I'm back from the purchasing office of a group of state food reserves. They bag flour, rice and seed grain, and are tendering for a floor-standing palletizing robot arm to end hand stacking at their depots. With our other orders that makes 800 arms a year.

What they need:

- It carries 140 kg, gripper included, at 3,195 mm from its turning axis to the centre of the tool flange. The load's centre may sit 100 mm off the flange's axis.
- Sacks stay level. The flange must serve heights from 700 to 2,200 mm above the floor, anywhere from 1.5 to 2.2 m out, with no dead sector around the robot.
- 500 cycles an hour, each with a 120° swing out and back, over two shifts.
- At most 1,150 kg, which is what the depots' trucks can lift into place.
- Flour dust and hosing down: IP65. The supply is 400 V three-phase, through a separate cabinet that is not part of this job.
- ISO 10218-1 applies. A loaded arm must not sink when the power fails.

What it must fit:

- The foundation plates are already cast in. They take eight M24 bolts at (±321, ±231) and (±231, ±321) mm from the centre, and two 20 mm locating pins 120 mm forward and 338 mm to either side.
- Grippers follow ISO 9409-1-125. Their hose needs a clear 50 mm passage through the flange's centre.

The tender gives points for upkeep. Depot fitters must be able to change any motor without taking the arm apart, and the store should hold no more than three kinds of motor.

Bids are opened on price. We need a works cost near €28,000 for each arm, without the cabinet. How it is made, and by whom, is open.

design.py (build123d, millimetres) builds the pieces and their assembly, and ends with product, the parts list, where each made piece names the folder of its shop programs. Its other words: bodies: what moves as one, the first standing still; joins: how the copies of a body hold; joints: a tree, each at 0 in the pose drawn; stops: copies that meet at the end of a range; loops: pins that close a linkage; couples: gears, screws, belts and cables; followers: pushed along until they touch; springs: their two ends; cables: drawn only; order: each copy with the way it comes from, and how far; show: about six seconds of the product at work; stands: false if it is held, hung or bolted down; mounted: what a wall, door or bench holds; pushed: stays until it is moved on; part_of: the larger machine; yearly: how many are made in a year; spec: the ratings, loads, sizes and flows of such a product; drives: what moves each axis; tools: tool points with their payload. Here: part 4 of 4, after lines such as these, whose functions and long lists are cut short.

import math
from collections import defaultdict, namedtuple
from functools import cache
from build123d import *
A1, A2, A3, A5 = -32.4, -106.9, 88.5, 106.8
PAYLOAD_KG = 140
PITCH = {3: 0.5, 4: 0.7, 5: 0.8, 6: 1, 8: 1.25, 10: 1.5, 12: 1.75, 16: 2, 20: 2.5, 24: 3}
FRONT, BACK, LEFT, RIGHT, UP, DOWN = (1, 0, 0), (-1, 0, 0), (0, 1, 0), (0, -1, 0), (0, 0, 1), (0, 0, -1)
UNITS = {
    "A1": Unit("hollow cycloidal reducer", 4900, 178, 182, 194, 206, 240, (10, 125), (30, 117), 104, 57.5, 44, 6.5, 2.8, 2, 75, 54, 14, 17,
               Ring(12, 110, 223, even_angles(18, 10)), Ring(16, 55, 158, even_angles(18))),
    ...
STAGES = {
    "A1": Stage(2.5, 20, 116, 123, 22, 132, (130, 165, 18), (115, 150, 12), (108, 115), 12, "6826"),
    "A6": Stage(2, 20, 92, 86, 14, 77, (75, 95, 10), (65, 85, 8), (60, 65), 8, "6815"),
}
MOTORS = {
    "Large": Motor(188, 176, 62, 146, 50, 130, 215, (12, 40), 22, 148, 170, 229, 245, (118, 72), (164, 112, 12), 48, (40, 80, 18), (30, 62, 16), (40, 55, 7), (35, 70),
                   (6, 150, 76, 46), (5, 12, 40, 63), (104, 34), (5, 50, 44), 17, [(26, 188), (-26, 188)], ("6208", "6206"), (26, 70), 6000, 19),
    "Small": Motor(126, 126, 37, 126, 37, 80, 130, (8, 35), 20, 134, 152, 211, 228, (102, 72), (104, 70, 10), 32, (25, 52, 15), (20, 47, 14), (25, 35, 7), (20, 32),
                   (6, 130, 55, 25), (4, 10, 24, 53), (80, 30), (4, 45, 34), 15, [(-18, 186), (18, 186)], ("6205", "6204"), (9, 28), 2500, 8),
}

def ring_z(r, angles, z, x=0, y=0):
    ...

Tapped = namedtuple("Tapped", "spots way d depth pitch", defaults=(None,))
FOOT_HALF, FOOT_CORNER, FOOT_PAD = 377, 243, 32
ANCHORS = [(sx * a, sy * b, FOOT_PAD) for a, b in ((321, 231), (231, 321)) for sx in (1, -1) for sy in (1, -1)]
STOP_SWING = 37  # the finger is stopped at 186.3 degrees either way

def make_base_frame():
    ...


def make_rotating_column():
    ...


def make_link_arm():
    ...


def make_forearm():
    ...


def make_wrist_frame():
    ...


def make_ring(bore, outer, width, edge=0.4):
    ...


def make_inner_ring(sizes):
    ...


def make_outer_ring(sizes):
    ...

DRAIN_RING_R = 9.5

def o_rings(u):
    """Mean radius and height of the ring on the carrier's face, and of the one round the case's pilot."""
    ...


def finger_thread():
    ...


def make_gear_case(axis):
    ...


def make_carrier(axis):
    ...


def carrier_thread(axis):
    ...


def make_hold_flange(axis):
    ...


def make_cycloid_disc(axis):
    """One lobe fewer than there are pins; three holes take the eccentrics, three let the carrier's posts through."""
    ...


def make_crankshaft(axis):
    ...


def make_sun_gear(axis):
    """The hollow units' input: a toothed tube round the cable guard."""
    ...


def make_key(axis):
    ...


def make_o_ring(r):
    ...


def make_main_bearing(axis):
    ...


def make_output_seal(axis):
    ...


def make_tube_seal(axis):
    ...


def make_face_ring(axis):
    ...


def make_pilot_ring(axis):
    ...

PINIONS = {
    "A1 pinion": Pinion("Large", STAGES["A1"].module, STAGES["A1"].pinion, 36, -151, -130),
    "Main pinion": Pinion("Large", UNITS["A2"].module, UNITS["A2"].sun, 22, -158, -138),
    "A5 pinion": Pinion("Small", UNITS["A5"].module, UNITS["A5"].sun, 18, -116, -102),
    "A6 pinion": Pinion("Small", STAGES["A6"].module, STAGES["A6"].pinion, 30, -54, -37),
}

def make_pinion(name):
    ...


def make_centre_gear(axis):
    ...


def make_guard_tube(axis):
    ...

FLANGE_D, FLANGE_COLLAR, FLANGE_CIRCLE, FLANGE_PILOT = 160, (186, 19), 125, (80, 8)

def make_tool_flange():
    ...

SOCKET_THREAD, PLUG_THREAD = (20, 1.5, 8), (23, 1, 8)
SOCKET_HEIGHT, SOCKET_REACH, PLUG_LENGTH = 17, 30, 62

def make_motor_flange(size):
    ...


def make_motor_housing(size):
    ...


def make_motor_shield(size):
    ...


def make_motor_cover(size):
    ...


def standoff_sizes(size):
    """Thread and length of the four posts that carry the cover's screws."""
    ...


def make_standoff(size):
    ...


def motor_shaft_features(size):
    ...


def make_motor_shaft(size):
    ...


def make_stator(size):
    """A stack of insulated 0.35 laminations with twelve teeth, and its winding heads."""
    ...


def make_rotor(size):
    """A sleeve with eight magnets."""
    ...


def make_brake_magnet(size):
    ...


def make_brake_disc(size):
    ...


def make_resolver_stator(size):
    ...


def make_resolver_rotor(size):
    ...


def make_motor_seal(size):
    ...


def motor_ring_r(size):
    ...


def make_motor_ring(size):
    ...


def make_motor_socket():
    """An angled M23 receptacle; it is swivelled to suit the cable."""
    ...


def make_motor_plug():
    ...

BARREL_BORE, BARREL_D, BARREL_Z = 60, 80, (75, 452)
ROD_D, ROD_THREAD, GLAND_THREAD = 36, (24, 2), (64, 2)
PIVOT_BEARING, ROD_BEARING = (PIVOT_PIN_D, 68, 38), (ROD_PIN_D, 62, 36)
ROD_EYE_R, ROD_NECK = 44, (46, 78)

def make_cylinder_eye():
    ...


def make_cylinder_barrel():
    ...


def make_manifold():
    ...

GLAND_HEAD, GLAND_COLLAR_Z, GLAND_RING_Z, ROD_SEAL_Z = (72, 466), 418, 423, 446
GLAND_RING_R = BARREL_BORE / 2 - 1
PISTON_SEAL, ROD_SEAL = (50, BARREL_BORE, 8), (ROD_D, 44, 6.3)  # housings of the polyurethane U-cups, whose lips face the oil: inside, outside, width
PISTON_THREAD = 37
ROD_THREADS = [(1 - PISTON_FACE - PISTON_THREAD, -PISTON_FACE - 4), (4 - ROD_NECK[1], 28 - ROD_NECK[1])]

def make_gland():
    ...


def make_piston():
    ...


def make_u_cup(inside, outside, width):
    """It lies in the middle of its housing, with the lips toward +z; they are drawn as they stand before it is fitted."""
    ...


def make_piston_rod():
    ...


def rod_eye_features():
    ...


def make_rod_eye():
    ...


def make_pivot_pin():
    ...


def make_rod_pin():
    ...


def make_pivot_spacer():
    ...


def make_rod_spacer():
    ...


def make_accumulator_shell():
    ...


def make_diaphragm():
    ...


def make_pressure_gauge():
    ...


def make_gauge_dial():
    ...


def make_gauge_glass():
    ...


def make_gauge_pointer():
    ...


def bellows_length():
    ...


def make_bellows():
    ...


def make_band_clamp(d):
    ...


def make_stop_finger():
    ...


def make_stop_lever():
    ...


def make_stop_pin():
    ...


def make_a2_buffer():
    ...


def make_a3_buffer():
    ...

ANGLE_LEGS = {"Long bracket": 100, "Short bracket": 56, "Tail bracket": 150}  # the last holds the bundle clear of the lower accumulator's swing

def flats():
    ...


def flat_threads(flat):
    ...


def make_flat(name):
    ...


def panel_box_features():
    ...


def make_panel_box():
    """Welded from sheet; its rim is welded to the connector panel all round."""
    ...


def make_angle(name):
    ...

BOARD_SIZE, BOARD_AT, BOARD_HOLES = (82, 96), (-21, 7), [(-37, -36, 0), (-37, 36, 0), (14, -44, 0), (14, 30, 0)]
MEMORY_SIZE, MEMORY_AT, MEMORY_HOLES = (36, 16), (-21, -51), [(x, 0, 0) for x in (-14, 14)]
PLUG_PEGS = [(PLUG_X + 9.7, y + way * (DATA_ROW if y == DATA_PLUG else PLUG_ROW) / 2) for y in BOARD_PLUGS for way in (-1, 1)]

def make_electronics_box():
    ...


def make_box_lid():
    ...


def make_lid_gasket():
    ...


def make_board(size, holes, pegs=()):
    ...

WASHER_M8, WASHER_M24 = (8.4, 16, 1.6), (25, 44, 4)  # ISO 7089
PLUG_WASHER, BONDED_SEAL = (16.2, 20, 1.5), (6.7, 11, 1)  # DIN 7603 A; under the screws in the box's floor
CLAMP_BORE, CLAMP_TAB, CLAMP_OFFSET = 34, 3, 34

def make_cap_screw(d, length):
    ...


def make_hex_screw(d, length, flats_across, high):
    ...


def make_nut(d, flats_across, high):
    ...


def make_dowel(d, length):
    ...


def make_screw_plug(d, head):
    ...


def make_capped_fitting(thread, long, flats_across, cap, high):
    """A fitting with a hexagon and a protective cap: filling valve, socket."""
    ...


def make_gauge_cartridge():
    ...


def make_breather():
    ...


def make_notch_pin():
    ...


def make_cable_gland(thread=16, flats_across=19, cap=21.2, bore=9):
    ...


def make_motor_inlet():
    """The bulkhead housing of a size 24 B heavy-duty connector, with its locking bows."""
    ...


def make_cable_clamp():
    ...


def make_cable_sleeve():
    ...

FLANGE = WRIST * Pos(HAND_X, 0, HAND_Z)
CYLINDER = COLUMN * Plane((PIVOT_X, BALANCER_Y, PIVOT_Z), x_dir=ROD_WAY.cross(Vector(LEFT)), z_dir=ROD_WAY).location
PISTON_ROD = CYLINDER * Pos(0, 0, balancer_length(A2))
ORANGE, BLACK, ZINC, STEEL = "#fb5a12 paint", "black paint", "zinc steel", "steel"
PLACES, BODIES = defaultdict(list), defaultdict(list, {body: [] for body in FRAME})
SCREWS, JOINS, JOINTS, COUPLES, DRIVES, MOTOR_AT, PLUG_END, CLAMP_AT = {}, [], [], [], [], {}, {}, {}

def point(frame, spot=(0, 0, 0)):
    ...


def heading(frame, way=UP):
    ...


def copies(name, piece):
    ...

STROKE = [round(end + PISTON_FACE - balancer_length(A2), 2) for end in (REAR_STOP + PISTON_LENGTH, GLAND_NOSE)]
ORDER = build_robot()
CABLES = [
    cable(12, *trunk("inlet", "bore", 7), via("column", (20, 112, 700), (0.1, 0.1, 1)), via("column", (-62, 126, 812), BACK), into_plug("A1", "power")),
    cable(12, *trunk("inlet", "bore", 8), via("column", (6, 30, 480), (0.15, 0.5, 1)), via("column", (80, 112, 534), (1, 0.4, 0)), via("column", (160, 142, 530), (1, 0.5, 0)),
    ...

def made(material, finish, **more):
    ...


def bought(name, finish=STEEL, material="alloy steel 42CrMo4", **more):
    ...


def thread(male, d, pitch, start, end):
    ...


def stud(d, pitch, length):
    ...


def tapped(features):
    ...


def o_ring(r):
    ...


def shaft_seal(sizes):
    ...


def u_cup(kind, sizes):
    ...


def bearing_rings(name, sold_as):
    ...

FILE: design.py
def gear_pieces(axis):
    u = UNITS[axis]
    unit, ring = f"{u.name}, {u.torque} N m, with main bearings", u.carrier_screws
    holes = [Tapped(ring_z(ring.r, ring.angles, 0), DOWN, ring.size, carrier_thread(axis))]
    pieces = {f"{axis} {part}": bought(unit) for part in ("hold flange", "main bearing", "crankshaft", "cycloid disc", *("sun gear", "key") * (axis in STAGES))}
    pieces |= {f"{axis} gear case": bought(unit, ORANGE, threads=tapped([finger_thread()] * (axis == "A1"))), f"{axis} carrier": bought(unit, threads=tapped(holes)),
               f"{axis} output seal": bought(unit, "black rubber", "rubber FKM"), f"{axis} face ring": o_ring(o_rings(u)[0][0]), f"{axis} pilot ring": o_ring(o_rings(u)[1][0])}
    if axis in STAGES:
        s = STAGES[axis]
        pieces |= {f"{axis} centre gear": made(GEAR_STEEL, STEEL), f"{axis} guard tube": made("structural steel S355", STEEL), f"{axis} tube seal": shaft_seal(s.seal),
                   **bearing_rings(f"Bearing {s.bearing_name}", "ball bearing {}, {} x {} x {}".format(s.bearing_name, *s.bearing))}
    return pieces


def motor_pieces(size):
    m, (stator, rotor, magnet, lining) = MOTORS[size], MOTOR_GRAMS[size]
    kit = f"frameless servomotor 400 V, {m.watts} W, {m.amps} A, {m.torque[0]} N m at standstill, {m.torque[1]} N m peak, with winding sensor"
    brake, resolver = f"spring-applied holding brake 24 V, {2.5 * m.torque[0]:g} N m", f"frameless resolver size 21, bore {m.resolver}"
    d, post = standoff_sizes(size)
    post_threads = [*stud(d, PITCH[d], 2 * d), thread(False, d, PITCH[d], (0, 0, post), (0, 0, post - 2 * d))]
    return {f"{size} motor flange": made("aluminium 6061-T6", BLACK), f"{size} motor housing": made("aluminium 6063-T6", BLACK), f"{size} motor shield": made("aluminium 6061-T6", BLACK),
            f"{size} motor cover": made("aluminium A380", BLACK), f"{size} motor shaft": made("alloy steel 42CrMo4", STEEL, threads=tapped(motor_shaft_features(size))), f"{size} motor seal": shaft_seal(m.seal), f"{size} motor ring": o_ring(motor_ring_r(size)),
            f"{size} standoff": bought(f"hexagon standoff M{d} x {post}, male and female", ZINC, SHEET, threads=post_threads),
            f"{size} stator": bought(kit, "copper", "electrical steel M270-35A", grams=stator), f"{size} rotor": bought(kit, material="mild steel S235", grams=rotor),
            f"{size} brake magnet": bought(brake, ZINC, grams=magnet), f"{size} brake disc": bought(brake, grams=lining),
            f"{size} resolver stator": bought(resolver, "aluminium", "aluminium 6061-T6", grams=200), f"{size} resolver rotor": bought(resolver, grams=70),
            **{k: v for name, sizes in zip(m.bearings, (m.front, m.rear)) for k, v in bearing_rings(f"Bearing {name}", "ball bearing {}-2Z, {} x {} x {}".format(name, *sizes)).items()}}


GEAR_STEEL, IRON, LIGHT_ALLOY, SHEET = "case-hardening steel 16MnCr5", "ductile iron", "aluminium A356", "mild steel S235"
MOTOR_GRAMS = {"Large": (9450, 5400, 1500, 300), "Small": (3200, 1800, 700, 130)}  # stator, rotor, brake magnet, brake disc
ACCUMULATOR, GAUGE = "diaphragm accumulator 0.75 l, 350 bar, M18 x 1.5", "pressure gauge 63, 0 to 400 bar, M14 x 1.5"
BARREL_END = BARREL_Z[1]
PIECES = {
    "Base frame": made(IRON, BLACK), "Rotating column": made(IRON, ORANGE), "Link arm": made(IRON, ORANGE), "Forearm": made(LIGHT_ALLOY, ORANGE), "Wrist frame": made(LIGHT_ALLOY, ORANGE),
    "Tool flange": made("alloy steel 42CrMo4", "polished steel"), **{name: made(GEAR_STEEL, STEEL) for name in PINIONS},
    **{k: v for axis in UNITS for k, v in gear_pieces(axis).items()}, **{k: v for size in MOTORS for k, v in motor_pieces(size).items()},
    "Motor socket": bought("angled M23 receptacle, swivelling, keyed, 630 V", "black zinc", "zinc", grams=110,
                           threads=[*stud(*SOCKET_THREAD), thread(True, *PLUG_THREAD[:2], *((SOCKET_REACH + x, 0, SOCKET_HEIGHT) for x in (0, PLUG_THREAD[2])))]),
    "Motor plug": bought("M23 cable plug, keyed, 630 V", "nickel", "brass C360", grams=130, threads=[thread(False, *PLUG_THREAD[:2], (0, 0, 0), (0, 0, PLUG_THREAD[2] + 1))]),
    "Dowel 10x45": {"bought": "ISO2338 10x45"},

    "Cylinder barrel": made("structural steel S355", BLACK, threads=[thread(False, *GLAND_THREAD, (0, 0, BARREL_END), (0, 0, BARREL_END - 18))]),
    "Cylinder eye": made("cast steel", BLACK), "Manifold": made("cast steel", BLACK),
    "Gland": made(IRON, "blackened steel", threads=[thread(True, *GLAND_THREAD, (0, 0, BARREL_END - 18), (0, 0, BARREL_END - 4))]),
    "Piston": made(IRON, STEEL, threads=[thread(False, *ROD_THREAD, (0, 0, 0), (0, 0, -PISTON_THREAD))]),
    "Piston rod": made("alloy steel 42CrMo4", "chrome", threads=[thread(True, *ROD_THREAD, (0, 0, a), (0, 0, b)) for a, b in ROD_THREADS]),
    "Rod eye": made("cast steel", BLACK, threads=tapped(rod_eye_features())),
    "Pivot pin": made("alloy steel 42CrMo4", STEEL), "Rod pin": made("alloy steel 42CrMo4", STEEL), "Pivot spacer": made("steel C45", "blackened steel"), "Rod spacer": made("steel C45", "blackened steel"),
    "Piston ring": u_cup("piston", PISTON_SEAL), "Rod ring": u_cup("rod", ROD_SEAL), "Gland ring": o_ring(GLAND_RING_R),

    **bearing_rings("Pivot bearing", "sealed roller bearing SL04 5008, {} x {} x {}".format(*PIVOT_BEARING)), **bearing_rings("Rod bearing", "sealed roller bearing SL04 5007, {} x {} x {}".format(*ROD_BEARING)),
    "Accumulator shell": bought(ACCUMULATOR, BLACK, threads=stud(18, 1.5, 12)), "Accumulator diaphragm": bought(ACCUMULATOR, "black rubber", "rubber NBR"),
    "Pressure gauge": bought(GAUGE, "stainless steel", "stainless steel 304", grams=210, threads=stud(14, 1.5, 10)), "Gauge dial": bought(GAUGE, "white paint", "aluminium 5052-H32"),
    "Gauge pointer": bought(GAUGE, BLACK, "aluminium 5052-H32"), "Gauge glass": bought(GAUGE, "clear", "glass"),
    "Filling valve": bought("filling valve M14 x 1.5, 400 bar, with cap", "yellow plastic", threads=stud(14, 1.5, 10)), "Manifold plug": bought("screw plug DIN 908 M14 x 1.5", "blackened steel", threads=stud(14, 1.5, 12)),
    "Breather": bought("sintered breather M10 x 1", "brass", "brass C360", threads=stud(10, 1, 8)),
    "Bellows": bought("vented rod bellows 72 to 44, 240 stroke", "black rubber", "rubber CR"),
    "Large band clamp": bought("band clamp 70 to 80", BLACK, "stainless steel 304"), "Small band clamp": bought("band clamp 40 to 50", BLACK, "stainless steel 304"),

    "Stop finger": made("alloy steel 42CrMo4", ORANGE), "Stop lever": made("alloy steel 42CrMo4", "blackened steel"), "Stop pin": made("alloy steel 42CrMo4", "blackened steel"),
    "A2 buffer": made("acetal (POM)", "white plastic"), "A3 buffer": made("steel C45", "dark grey paint"),
    "Connector panel": made(SHEET, BLACK, threads=tapped(flat_threads(flats()["Connector panel"]))),
    "Panel box": made(SHEET, BLACK, threads=tapped(panel_box_features())),
    **{name: made(SHEET, BLACK) for name in ("Stop cover", "Eye cover", "Rod pin plate", "Dish bracket", "Wrist bracket")},
    **{name: made(SHEET, ZINC) for name in ("Foot bracket", *ANGLE_LEGS)},
    "Electronics box": made(LIGHT_ALLOY, BLACK), "Box lid": made(LIGHT_ALLOY, BLACK), "Lid gasket": made("rubber NBR", "black rubber"),
    "Resolver board": made("FR4", "green plastic"), "Memory board": made("FR4", "green plastic"),
    "Cable gland": {"bought": "GLAND M16", "finish": "black plastic"},
    "Motor cable gland": bought("cable gland M20 x 1.5, for cables of 7 to 12", "nickel", "brass C360", threads=stud(20, 1.5, 8)),
    "Service socket": bought("capped service socket M20 x 1.5", "nickel", "brass C360", threads=stud(20, 1.5, 8)),
    "Data socket": bought("17-pole data socket M20 x 1.5, keyed", "nickel", "brass C360", threads=stud(20, 1.5, 8)),
    "Motor inlet": bought("heavy-duty connector 24 B, bulkhead housing with 690 V 80 A pin modules", "grey paint", "aluminium A380"),
    "Cable clamp": bought(f"rubber-lined cable clamp DIN 3016, {CLAMP_BORE} x 15", ZINC, SHEET), "Cable sleeve": bought("braided protective sleeve 35", "black fabric", "fabric"),
    "Gauge cartridge": bought("zeroing gauge cartridge M12 x 1 with cap", ZINC, threads=stud(12, 1, 12)), "Notch pin": bought("zeroing notch pin M8", ZINC, threads=stud(8, 1.25, 10)),
    "Oil plug": bought("magnetic screw plug DIN 908 M16 x 1.5", ORANGE, threads=stud(16, 1.5, 12)), "Drain ring": o_ring(DRAIN_RING_R),
    "Plug washer": bought("sealing washer DIN 7603 A, {} x {} x {}".format(*PLUG_WASHER), "aluminium", "aluminium 5052-H32"), "Bonded seal": bought("bonded sealing washer {} x {} x {}".format(*BONDED_SEAL), ZINC, SHEET),
    "Earth screw": {"bought": "ISO4017 M8x16", "finish": ZINC}, "Nut M8": {"bought": "ISO4032 M8", "finish": ZINC}, "Washer M8": {"bought": "ISO7089 M8", "finish": ZINC},
    "Anchor bolt": bought("anchor bolt M24, 8.8", ZINC, hosted=True),
    "Washer M24": {"bought": "ISO7089 M24", "finish": ZINC}, **SCREWS,
}


def folder_of(name):
    return name.lower().replace(" ", "_")


if __name__ == "__main__":
    assembly = Compound(children=[
        *copies("Base frame", make_base_frame()),  # Base frame
        *copies("Rotating column", make_rotating_column()),  # Rotating column
        *copies("Link arm", make_link_arm()),  # Link arm
        *copies("Forearm", make_forearm()),  # Forearm
        *copies("Wrist frame", make_wrist_frame()),  # Wrist frame
        *copies("Tool flange", make_tool_flange()),  # Tool flange
        *copies("A1 pinion", make_pinion("A1 pinion")),  # A1 pinion
        *copies("Main pinion", make_pinion("Main pinion")),  # Main pinion
        *copies("A5 pinion", make_pinion("A5 pinion")),  # A5 pinion
        *copies("A6 pinion", make_pinion("A6 pinion")),  # A6 pinion
        *copies("A1 hold flange", make_hold_flange("A1")),  # A1 hold flange
        *copies("A1 main bearing", make_main_bearing("A1")),  # A1 main bearing
        *copies("A1 crankshaft", make_crankshaft("A1")),  # A1 crankshaft
        *copies("A1 cycloid disc", make_cycloid_disc("A1")),  # A1 cycloid disc
        *copies("A1 sun gear", make_sun_gear("A1")),  # A1 sun gear
        *copies("A1 key", make_key("A1")),  # A1 key
        *copies("A1 gear case", make_gear_case("A1")),  # A1 gear case
        *copies("A1 carrier", make_carrier("A1")),  # A1 carrier
        *copies("A1 output seal", make_output_seal("A1")),  # A1 output seal
        *copies("A1 face ring", make_face_ring("A1")),  # A1 face ring
        *copies("A1 pilot ring", make_pilot_ring("A1")),  # A1 pilot ring
        *copies("A1 centre gear", make_centre_gear("A1")),  # A1 centre gear
        *copies("A1 guard tube", make_guard_tube("A1")),  # A1 guard tube
        *copies("A1 tube seal", make_tube_seal("A1")),  # A1 tube seal
        *copies("Bearing 6826 outer ring", make_outer_ring(STAGES["A1"].bearing)),  # Bearing 6826 outer ring
        *copies("Bearing 6826 inner ring", make_inner_ring(STAGES["A1"].bearing)),  # Bearing 6826 inner ring
        *copies("A2 hold flange", make_hold_flange("A2")),  # A2 hold flange
        *copies("A2 main bearing", make_main_bearing("A2")),  # A2 main bearing
        *copies("A2 crankshaft", make_crankshaft("A2")),  # A2 crankshaft
        *copies("A2 cycloid disc", make_cycloid_disc("A2")),  # A2 cycloid disc
        *copies("A2 gear case", make_gear_case("A2")),  # A2 gear case
        *copies("A2 carrier", make_carrier("A2")),  # A2 carrier
        *copies("A2 output seal", make_output_seal("A2")),  # A2 output seal
        *copies("A2 face ring", make_face_ring("A2")),  # A2 face ring
        *copies("A2 pilot ring", make_pilot_ring("A2")),  # A2 pilot ring
        *copies("A3 hold flange", make_hold_flange("A3")),  # A3 hold flange
        *copies("A3 main bearing", make_main_bearing("A3")),  # A3 main bearing
        *copies("A3 crankshaft", make_crankshaft("A3")),  # A3 crankshaft
        *copies("A3 cycloid disc", make_cycloid_disc("A3")),  # A3 cycloid disc
        *copies("A3 gear case", make_gear_case("A3")),  # A3 gear case
        *copies("A3 carrier", make_carrier("A3")),  # A3 carrier
        *copies("A3 output seal", make_output_seal("A3")),  # A3 output seal
        *copies("A3 face ring", make_face_ring("A3")),  # A3 face ring
        *copies("A3 pilot ring", make_pilot_ring("A3")),  # A3 pilot ring
        *copies("A5 hold flange", make_hold_flange("A5")),  # A5 hold flange
        *copies("A5 main bearing", make_main_bearing("A5")),  # A5 main bearing
        *copies("A5 crankshaft", make_crankshaft("A5")),  # A5 crankshaft
        *copies("A5 cycloid disc", make_cycloid_disc("A5")),  # A5 cycloid disc
        *copies("A5 gear case", make_gear_case("A5")),  # A5 gear case
        *copies("A5 carrier", make_carrier("A5")),  # A5 carrier
        *copies("A5 output seal", make_output_seal("A5")),  # A5 output seal
        *copies("A5 face ring", make_face_ring("A5")),  # A5 face ring
        *copies("A5 pilot ring", make_pilot_ring("A5")),  # A5 pilot ring
        *copies("A6 hold flange", make_hold_flange("A6")),  # A6 hold flange
        *copies("A6 main bearing", make_main_bearing("A6")),  # A6 main bearing
        *copies("A6 crankshaft", make_crankshaft("A6")),  # A6 crankshaft
        *copies("A6 cycloid disc", make_cycloid_disc("A6")),  # A6 cycloid disc
        *copies("A6 sun gear", make_sun_gear("A6")),  # A6 sun gear
        *copies("A6 key", make_key("A6")),  # A6 key
        *copies("A6 gear case", make_gear_case("A6")),  # A6 gear case
        *copies("A6 carrier", make_carrier("A6")),  # A6 carrier
        *copies("A6 output seal", make_output_seal("A6")),  # A6 output seal
        *copies("A6 face ring", make_face_ring("A6")),  # A6 face ring
        *copies("A6 pilot ring", make_pilot_ring("A6")),  # A6 pilot ring
        *copies("A6 centre gear", make_centre_gear("A6")),  # A6 centre gear
        *copies("A6 guard tube", make_guard_tube("A6")),  # A6 guard tube
        *copies("A6 tube seal", make_tube_seal("A6")),  # A6 tube seal
        *copies("Bearing 6815 outer ring", make_outer_ring(STAGES["A6"].bearing)),  # Bearing 6815 outer ring
        *copies("Bearing 6815 inner ring", make_inner_ring(STAGES["A6"].bearing)),  # Bearing 6815 inner ring
        *copies("Large motor flange", make_motor_flange("Large")),  # Large motor flange
        *copies("Large motor housing", make_motor_housing("Large")),  # Large motor housing
        *copies("Large motor shield", make_motor_shield("Large")),  # Large motor shield
        *copies("Large motor cover", make_motor_cover("Large")),  # Large motor cover
        *copies("Large motor shaft", make_motor_shaft("Large")),  # Large motor shaft
        *copies("Large motor seal", make_motor_seal("Large")),  # Large motor seal
        *copies("Large motor ring", make_motor_ring("Large")),  # Large motor ring
        *copies("Large standoff", make_standoff("Large")),  # Large standoff
        *copies("Large stator", make_stator("Large")),  # Large stator
        *copies("Large rotor", make_rotor("Large")),  # Large rotor
        *copies("Large brake magnet", make_brake_magnet("Large")),  # Large brake magnet
        *copies("Large brake disc", make_brake_disc("Large")),  # Large brake disc
        *copies("Large resolver stator", make_resolver_stator("Large")),  # Large resolver stator
        *copies("Large resolver rotor", make_resolver_rotor("Large")),  # Large resolver rotor
        *copies("Bearing 6208 outer ring", make_outer_ring(MOTORS["Large"].front)),  # Bearing 6208 outer ring
        *copies("Bearing 6208 inner ring", make_inner_ring(MOTORS["Large"].front)),  # Bearing 6208 inner ring
        *copies("Bearing 6206 outer ring", make_outer_ring(MOTORS["Large"].rear)),  # Bearing 6206 outer ring
        *copies("Bearing 6206 inner ring", make_inner_ring(MOTORS["Large"].rear)),  # Bearing 6206 inner ring
        *copies("Small motor flange", make_motor_flange("Small")),  # Small motor flange
        *copies("Small motor housing", make_motor_housing("Small")),  # Small motor housing
        *copies("Small motor shield", make_motor_shield("Small")),  # Small motor shield
        *copies("Small motor cover", make_motor_cover("Small")),  # Small motor cover
        *copies("Small motor shaft", make_motor_shaft("Small")),  # Small motor shaft
        *copies("Small motor seal", make_motor_seal("Small")),  # Small motor seal
        *copies("Small motor ring", make_motor_ring("Small")),  # Small motor ring
        *copies("Small standoff", make_standoff("Small")),  # Small standoff
        *copies("Small stator", make_stator("Small")),  # Small stator
        *copies("Small rotor", make_rotor("Small")),  # Small rotor
        *copies("Small brake magnet", make_brake_magnet("Small")),  # Small brake magnet
        *copies("Small brake disc", make_brake_disc("Small")),  # Small brake disc
        *copies("Small resolver stator", make_resolver_stator("Small")),  # Small resolver stator
        *copies("Small resolver rotor", make_resolver_rotor("Small")),  # Small resolver rotor
        *copies("Bearing 6205 outer ring", make_outer_ring(MOTORS["Small"].front)),  # Bearing 6205 outer ring
        *copies("Bearing 6205 inner ring", make_inner_ring(MOTORS["Small"].front)),  # Bearing 6205 inner ring
        *copies("Bearing 6204 outer ring", make_outer_ring(MOTORS["Small"].rear)),  # Bearing 6204 outer ring
        *copies("Bearing 6204 inner ring", make_inner_ring(MOTORS["Small"].rear)),  # Bearing 6204 inner ring
        *copies("Motor socket", make_motor_socket()),  # Motor socket
        *copies("Motor plug", make_motor_plug()),  # Motor plug
        *copies("Dowel 10x45", make_dowel(10, 45)),  # Dowel 10x45
        *copies("Cylinder barrel", make_cylinder_barrel()),  # Cylinder barrel
        *copies("Cylinder eye", make_cylinder_eye()),  # Cylinder eye
        *copies("Manifold", make_manifold()),  # Manifold
        *copies("Gland", make_gland()),  # Gland
        *copies("Piston", make_piston()),  # Piston
        *copies("Piston rod", make_piston_rod()),  # Piston rod
        *copies("Rod eye", make_rod_eye()),  # Rod eye
        *copies("Pivot pin", make_pivot_pin()),  # Pivot pin
        *copies("Rod pin", make_rod_pin()),  # Rod pin
        *copies("Pivot spacer", make_pivot_spacer()),  # Pivot spacer
        *copies("Rod spacer", make_rod_spacer()),  # Rod spacer
        *copies("Piston ring", make_u_cup(*PISTON_SEAL)),  # Piston ring
        *copies("Rod ring", make_u_cup(*ROD_SEAL)),  # Rod ring
        *copies("Gland ring", make_o_ring(GLAND_RING_R)),  # Gland ring
        *copies("Pivot bearing outer ring", make_outer_ring(PIVOT_BEARING)),  # Pivot bearing outer ring
        *copies("Pivot bearing inner ring", make_inner_ring(PIVOT_BEARING)),  # Pivot bearing inner ring
        *copies("Rod bearing outer ring", make_outer_ring(ROD_BEARING)),  # Rod bearing outer ring
        *copies("Rod bearing inner ring", make_inner_ring(ROD_BEARING)),  # Rod bearing inner ring
        *copies("Accumulator shell", make_accumulator_shell()),  # Accumulator shell
        *copies("Accumulator diaphragm", make_diaphragm()),  # Accumulator diaphragm
        *copies("Pressure gauge", make_pressure_gauge()),  # Pressure gauge
        *copies("Gauge dial", make_gauge_dial()),  # Gauge dial
        *copies("Gauge pointer", make_gauge_pointer()),  # Gauge pointer
        *copies("Gauge glass", make_gauge_glass()),  # Gauge glass
        *copies("Filling valve", make_capped_fitting(14, 10, 19, 20, 16)),  # Filling valve
        *copies("Manifold plug", make_screw_plug(14, 19)),  # Manifold plug
        *copies("Breather", make_breather()),  # Breather
        *copies("Bellows", make_bellows()),  # Bellows
        *copies("Large band clamp", make_band_clamp(GLAND_HEAD[0] + 3)),  # Large band clamp
        *copies("Small band clamp", make_band_clamp(ROD_NECK[0] + 1)),  # Small band clamp
        *copies("Stop finger", make_stop_finger()),  # Stop finger
        *copies("Stop lever", make_stop_lever()),  # Stop lever
        *copies("Stop pin", make_stop_pin()),  # Stop pin
        *copies("A2 buffer", make_a2_buffer()),  # A2 buffer
        *copies("A3 buffer", make_a3_buffer()),  # A3 buffer
        *copies("Connector panel", make_flat("Connector panel")),  # Connector panel
        *copies("Panel box", make_panel_box()),  # Panel box
        *copies("Stop cover", make_flat("Stop cover")),  # Stop cover
        *copies("Eye cover", make_flat("Eye cover")),  # Eye cover
        *copies("Rod pin plate", make_flat("Rod pin plate")),  # Rod pin plate
        *copies("Dish bracket", make_flat("Dish bracket")),  # Dish bracket
        *copies("Wrist bracket", make_flat("Wrist bracket")),  # Wrist bracket
        *copies("Foot bracket", make_flat("Foot bracket")),  # Foot bracket
        *copies("Long bracket", make_angle("Long bracket")),  # Long bracket
        *copies("Short bracket", make_angle("Short bracket")),  # Short bracket
        *copies("Tail bracket", make_angle("Tail bracket")),  # Tail bracket
        *copies("Electronics box", make_electronics_box()),  # Electronics box
        *copies("Box lid", make_box_lid()),  # Box lid
        *copies("Lid gasket", make_lid_gasket()),  # Lid gasket
        *copies("Resolver board", make_board(BOARD_SIZE, BOARD_HOLES, PLUG_PEGS)),  # Resolver board
        *copies("Memory board", make_board(MEMORY_SIZE, MEMORY_HOLES)),  # Memory board
        *copies("Cable gland", make_cable_gland()),  # Cable gland
        *copies("Motor cable gland", make_cable_gland(20, 24, 26, 12)),  # Motor cable gland
        *copies("Service socket", make_capped_fitting(20, 8, 24, 21, 16)),  # Service socket
        *copies("Data socket", make_capped_fitting(20, 8, 24, 23, 26)),  # Data socket
        *copies("Motor inlet", make_motor_inlet()),  # Motor inlet
        *copies("Cable clamp", make_cable_clamp()),  # Cable clamp
        *copies("Cable sleeve", make_cable_sleeve()),  # Cable sleeve
        *copies("Gauge cartridge", make_gauge_cartridge()),  # Gauge cartridge
        *copies("Notch pin", make_notch_pin()),  # Notch pin
        *copies("Oil plug", make_screw_plug(16, 21)),  # Oil plug
        *copies("Drain ring", make_o_ring(DRAIN_RING_R)),  # Drain ring
        *copies("Plug washer", make_ring(*PLUG_WASHER, 0)),  # Plug washer
        *copies("Bonded seal", make_ring(*BONDED_SEAL, 0)),  # Bonded seal
        *copies("Earth screw", make_hex_screw(8, 16, 13, 5.3)),  # Earth screw
        *copies("Nut M8", make_nut(8, 13, 6.8)),  # Nut M8
        *copies("Washer M8", make_ring(*WASHER_M8, 0)),  # Washer M8
        *copies("Anchor bolt", make_hex_screw(24, FOOT_PAD + WASHER_M24[2], 36, 15)),  # Anchor bolt
        *copies("Washer M24", make_ring(*WASHER_M24, 0)),  # Washer M24
        *copies("Screw M3x8", make_cap_screw(3, 8)),  # Screw M3x8
        *copies("Screw M4x8", make_cap_screw(4, 8)),  # Screw M4x8
        *copies("Screw M4x10", make_cap_screw(4, 10)),  # Screw M4x10
        *copies("Screw M4x45", make_cap_screw(4, 45)),  # Screw M4x45
        *copies("Screw M5x12", make_cap_screw(5, 12)),  # Screw M5x12
        *copies("Screw M5x25", make_cap_screw(5, 25)),  # Screw M5x25
        *copies("Screw M5x50", make_cap_screw(5, 50)),  # Screw M5x50
        *copies("Screw M6x10", make_cap_screw(6, 10)),  # Screw M6x10
        *copies("Screw M6x12", make_cap_screw(6, 12)),  # Screw M6x12
        *copies("Screw M6x16", make_cap_screw(6, 16)),  # Screw M6x16
        *copies("Screw M6x25", make_cap_screw(6, 25)),  # Screw M6x25
        *copies("Screw M6x30", make_cap_screw(6, 30)),  # Screw M6x30
        *copies("Screw M6x130", make_cap_screw(6, 130)),  # Screw M6x130
        *copies("Screw M6x150", make_cap_screw(6, 150)),  # Screw M6x150
        *copies("Screw M8x12", make_cap_screw(8, 12)),  # Screw M8x12
        *copies("Screw M8x16", make_cap_screw(8, 16)),  # Screw M8x16
        *copies("Screw M8x25", make_cap_screw(8, 25)),  # Screw M8x25
        *copies("Screw M8x30", make_cap_screw(8, 30)),  # Screw M8x30
        *copies("Screw M8x35", make_cap_screw(8, 35)),  # Screw M8x35
        *copies("Screw M10x25", make_cap_screw(10, 25)),  # Screw M10x25
        *copies("Screw M10x30", make_cap_screw(10, 30)),  # Screw M10x30
        *copies("Screw M10x40", make_cap_screw(10, 40)),  # Screw M10x40
        *copies("Screw M10x45", make_cap_screw(10, 45)),  # Screw M10x45
        *copies("Screw M10x60", make_cap_screw(10, 60)),  # Screw M10x60
        *copies("Screw M10x130", make_cap_screw(10, 130)),  # Screw M10x130
        *copies("Screw M12x40", make_cap_screw(12, 40)),  # Screw M12x40
        *copies("Screw M12x50", make_cap_screw(12, 50)),  # Screw M12x50
        *copies("Screw M12x60", make_cap_screw(12, 60)),  # Screw M12x60
        *copies("Screw M12x110", make_cap_screw(12, 110)),  # Screw M12x110
        *copies("Screw M16x55", make_cap_screw(16, 55)),  # Screw M16x55
    ])

product = {
    "name": "2 PA palletizing robot",
    "yearly": 800,
    "pieces": {name: piece if "bought" in piece else {"folder": folder_of(name), **piece} for name, piece in PIECES.items()},
    "bodies": dict(BODIES),
    "joins": JOINS,
    "joints": JOINTS,
    "couples": COUPLES,
    "loops": [{"between": ["piston rod", "link arm"], "at": point(PISTON_ROD), "axis": heading(PISTON_ROD, LEFT)}],
    "followers": [{"joint": "trailing stop", "between": ["Stop lever-1", "Stop finger-1"], "pushed": True}],
    "stops": [*({"joint": "trailing stop", "at": end, "between": ["Stop lever-1", "Base frame-1"]} for end in (-STOP_SWING, STOP_SWING)),
              *({"joint": "stroke", "at": end, "between": ["Piston-1", other]} for end, other in zip(STROKE, ("Cylinder eye-1", "Gland-1")))],
    "springs": [{"copy": "Bellows-1", "from": ["cylinder", point(CYLINDER, (0, 0, BARREL_END))], "to": ["piston rod", point(CYLINDER, (0, 0, BARREL_END + bellows_length()))]}],
    "drives": DRIVES,  # at the joint: the motor through its gearing, or the gear unit's rating if that is less; A2 is helped by the counterbalance
    "tools": [{"on": "Tool flange-1", "at": point(FLANGE), "payload_kg": PAYLOAD_KG}],
    "cables": CABLES,
    "order": ORDER,
    "show": [{"move": {"A1": a1, "A2": a2, "A3": a3, "A5": 90 - A2 - A3 - A5 - a2 - a3, "A6": a6}, "seconds": seconds}
             for a1, a2, a3, a6, seconds in ((-70, 70, 22, 0, 1.3), (-70, 25, 10, 0, 0.8), (118, 20, 5, -180, 1.8), (118, 52, -4, -180, 0.7), (0, 0, 0, 0, 1.4))],
    "stands": False,
    "mounted": ["Base frame-1", *(f"Anchor bolt-{k + 1}" for k in range(len(ANCHORS)))],
    "part_of": "palletizing cell, on its foundation plate",
    "spec": {"grams": 1019000, "volts": 400, "ip": 65, "mates": [["Tool flange-1", f"PCD {FLANGE_CIRCLE}"]]},
}
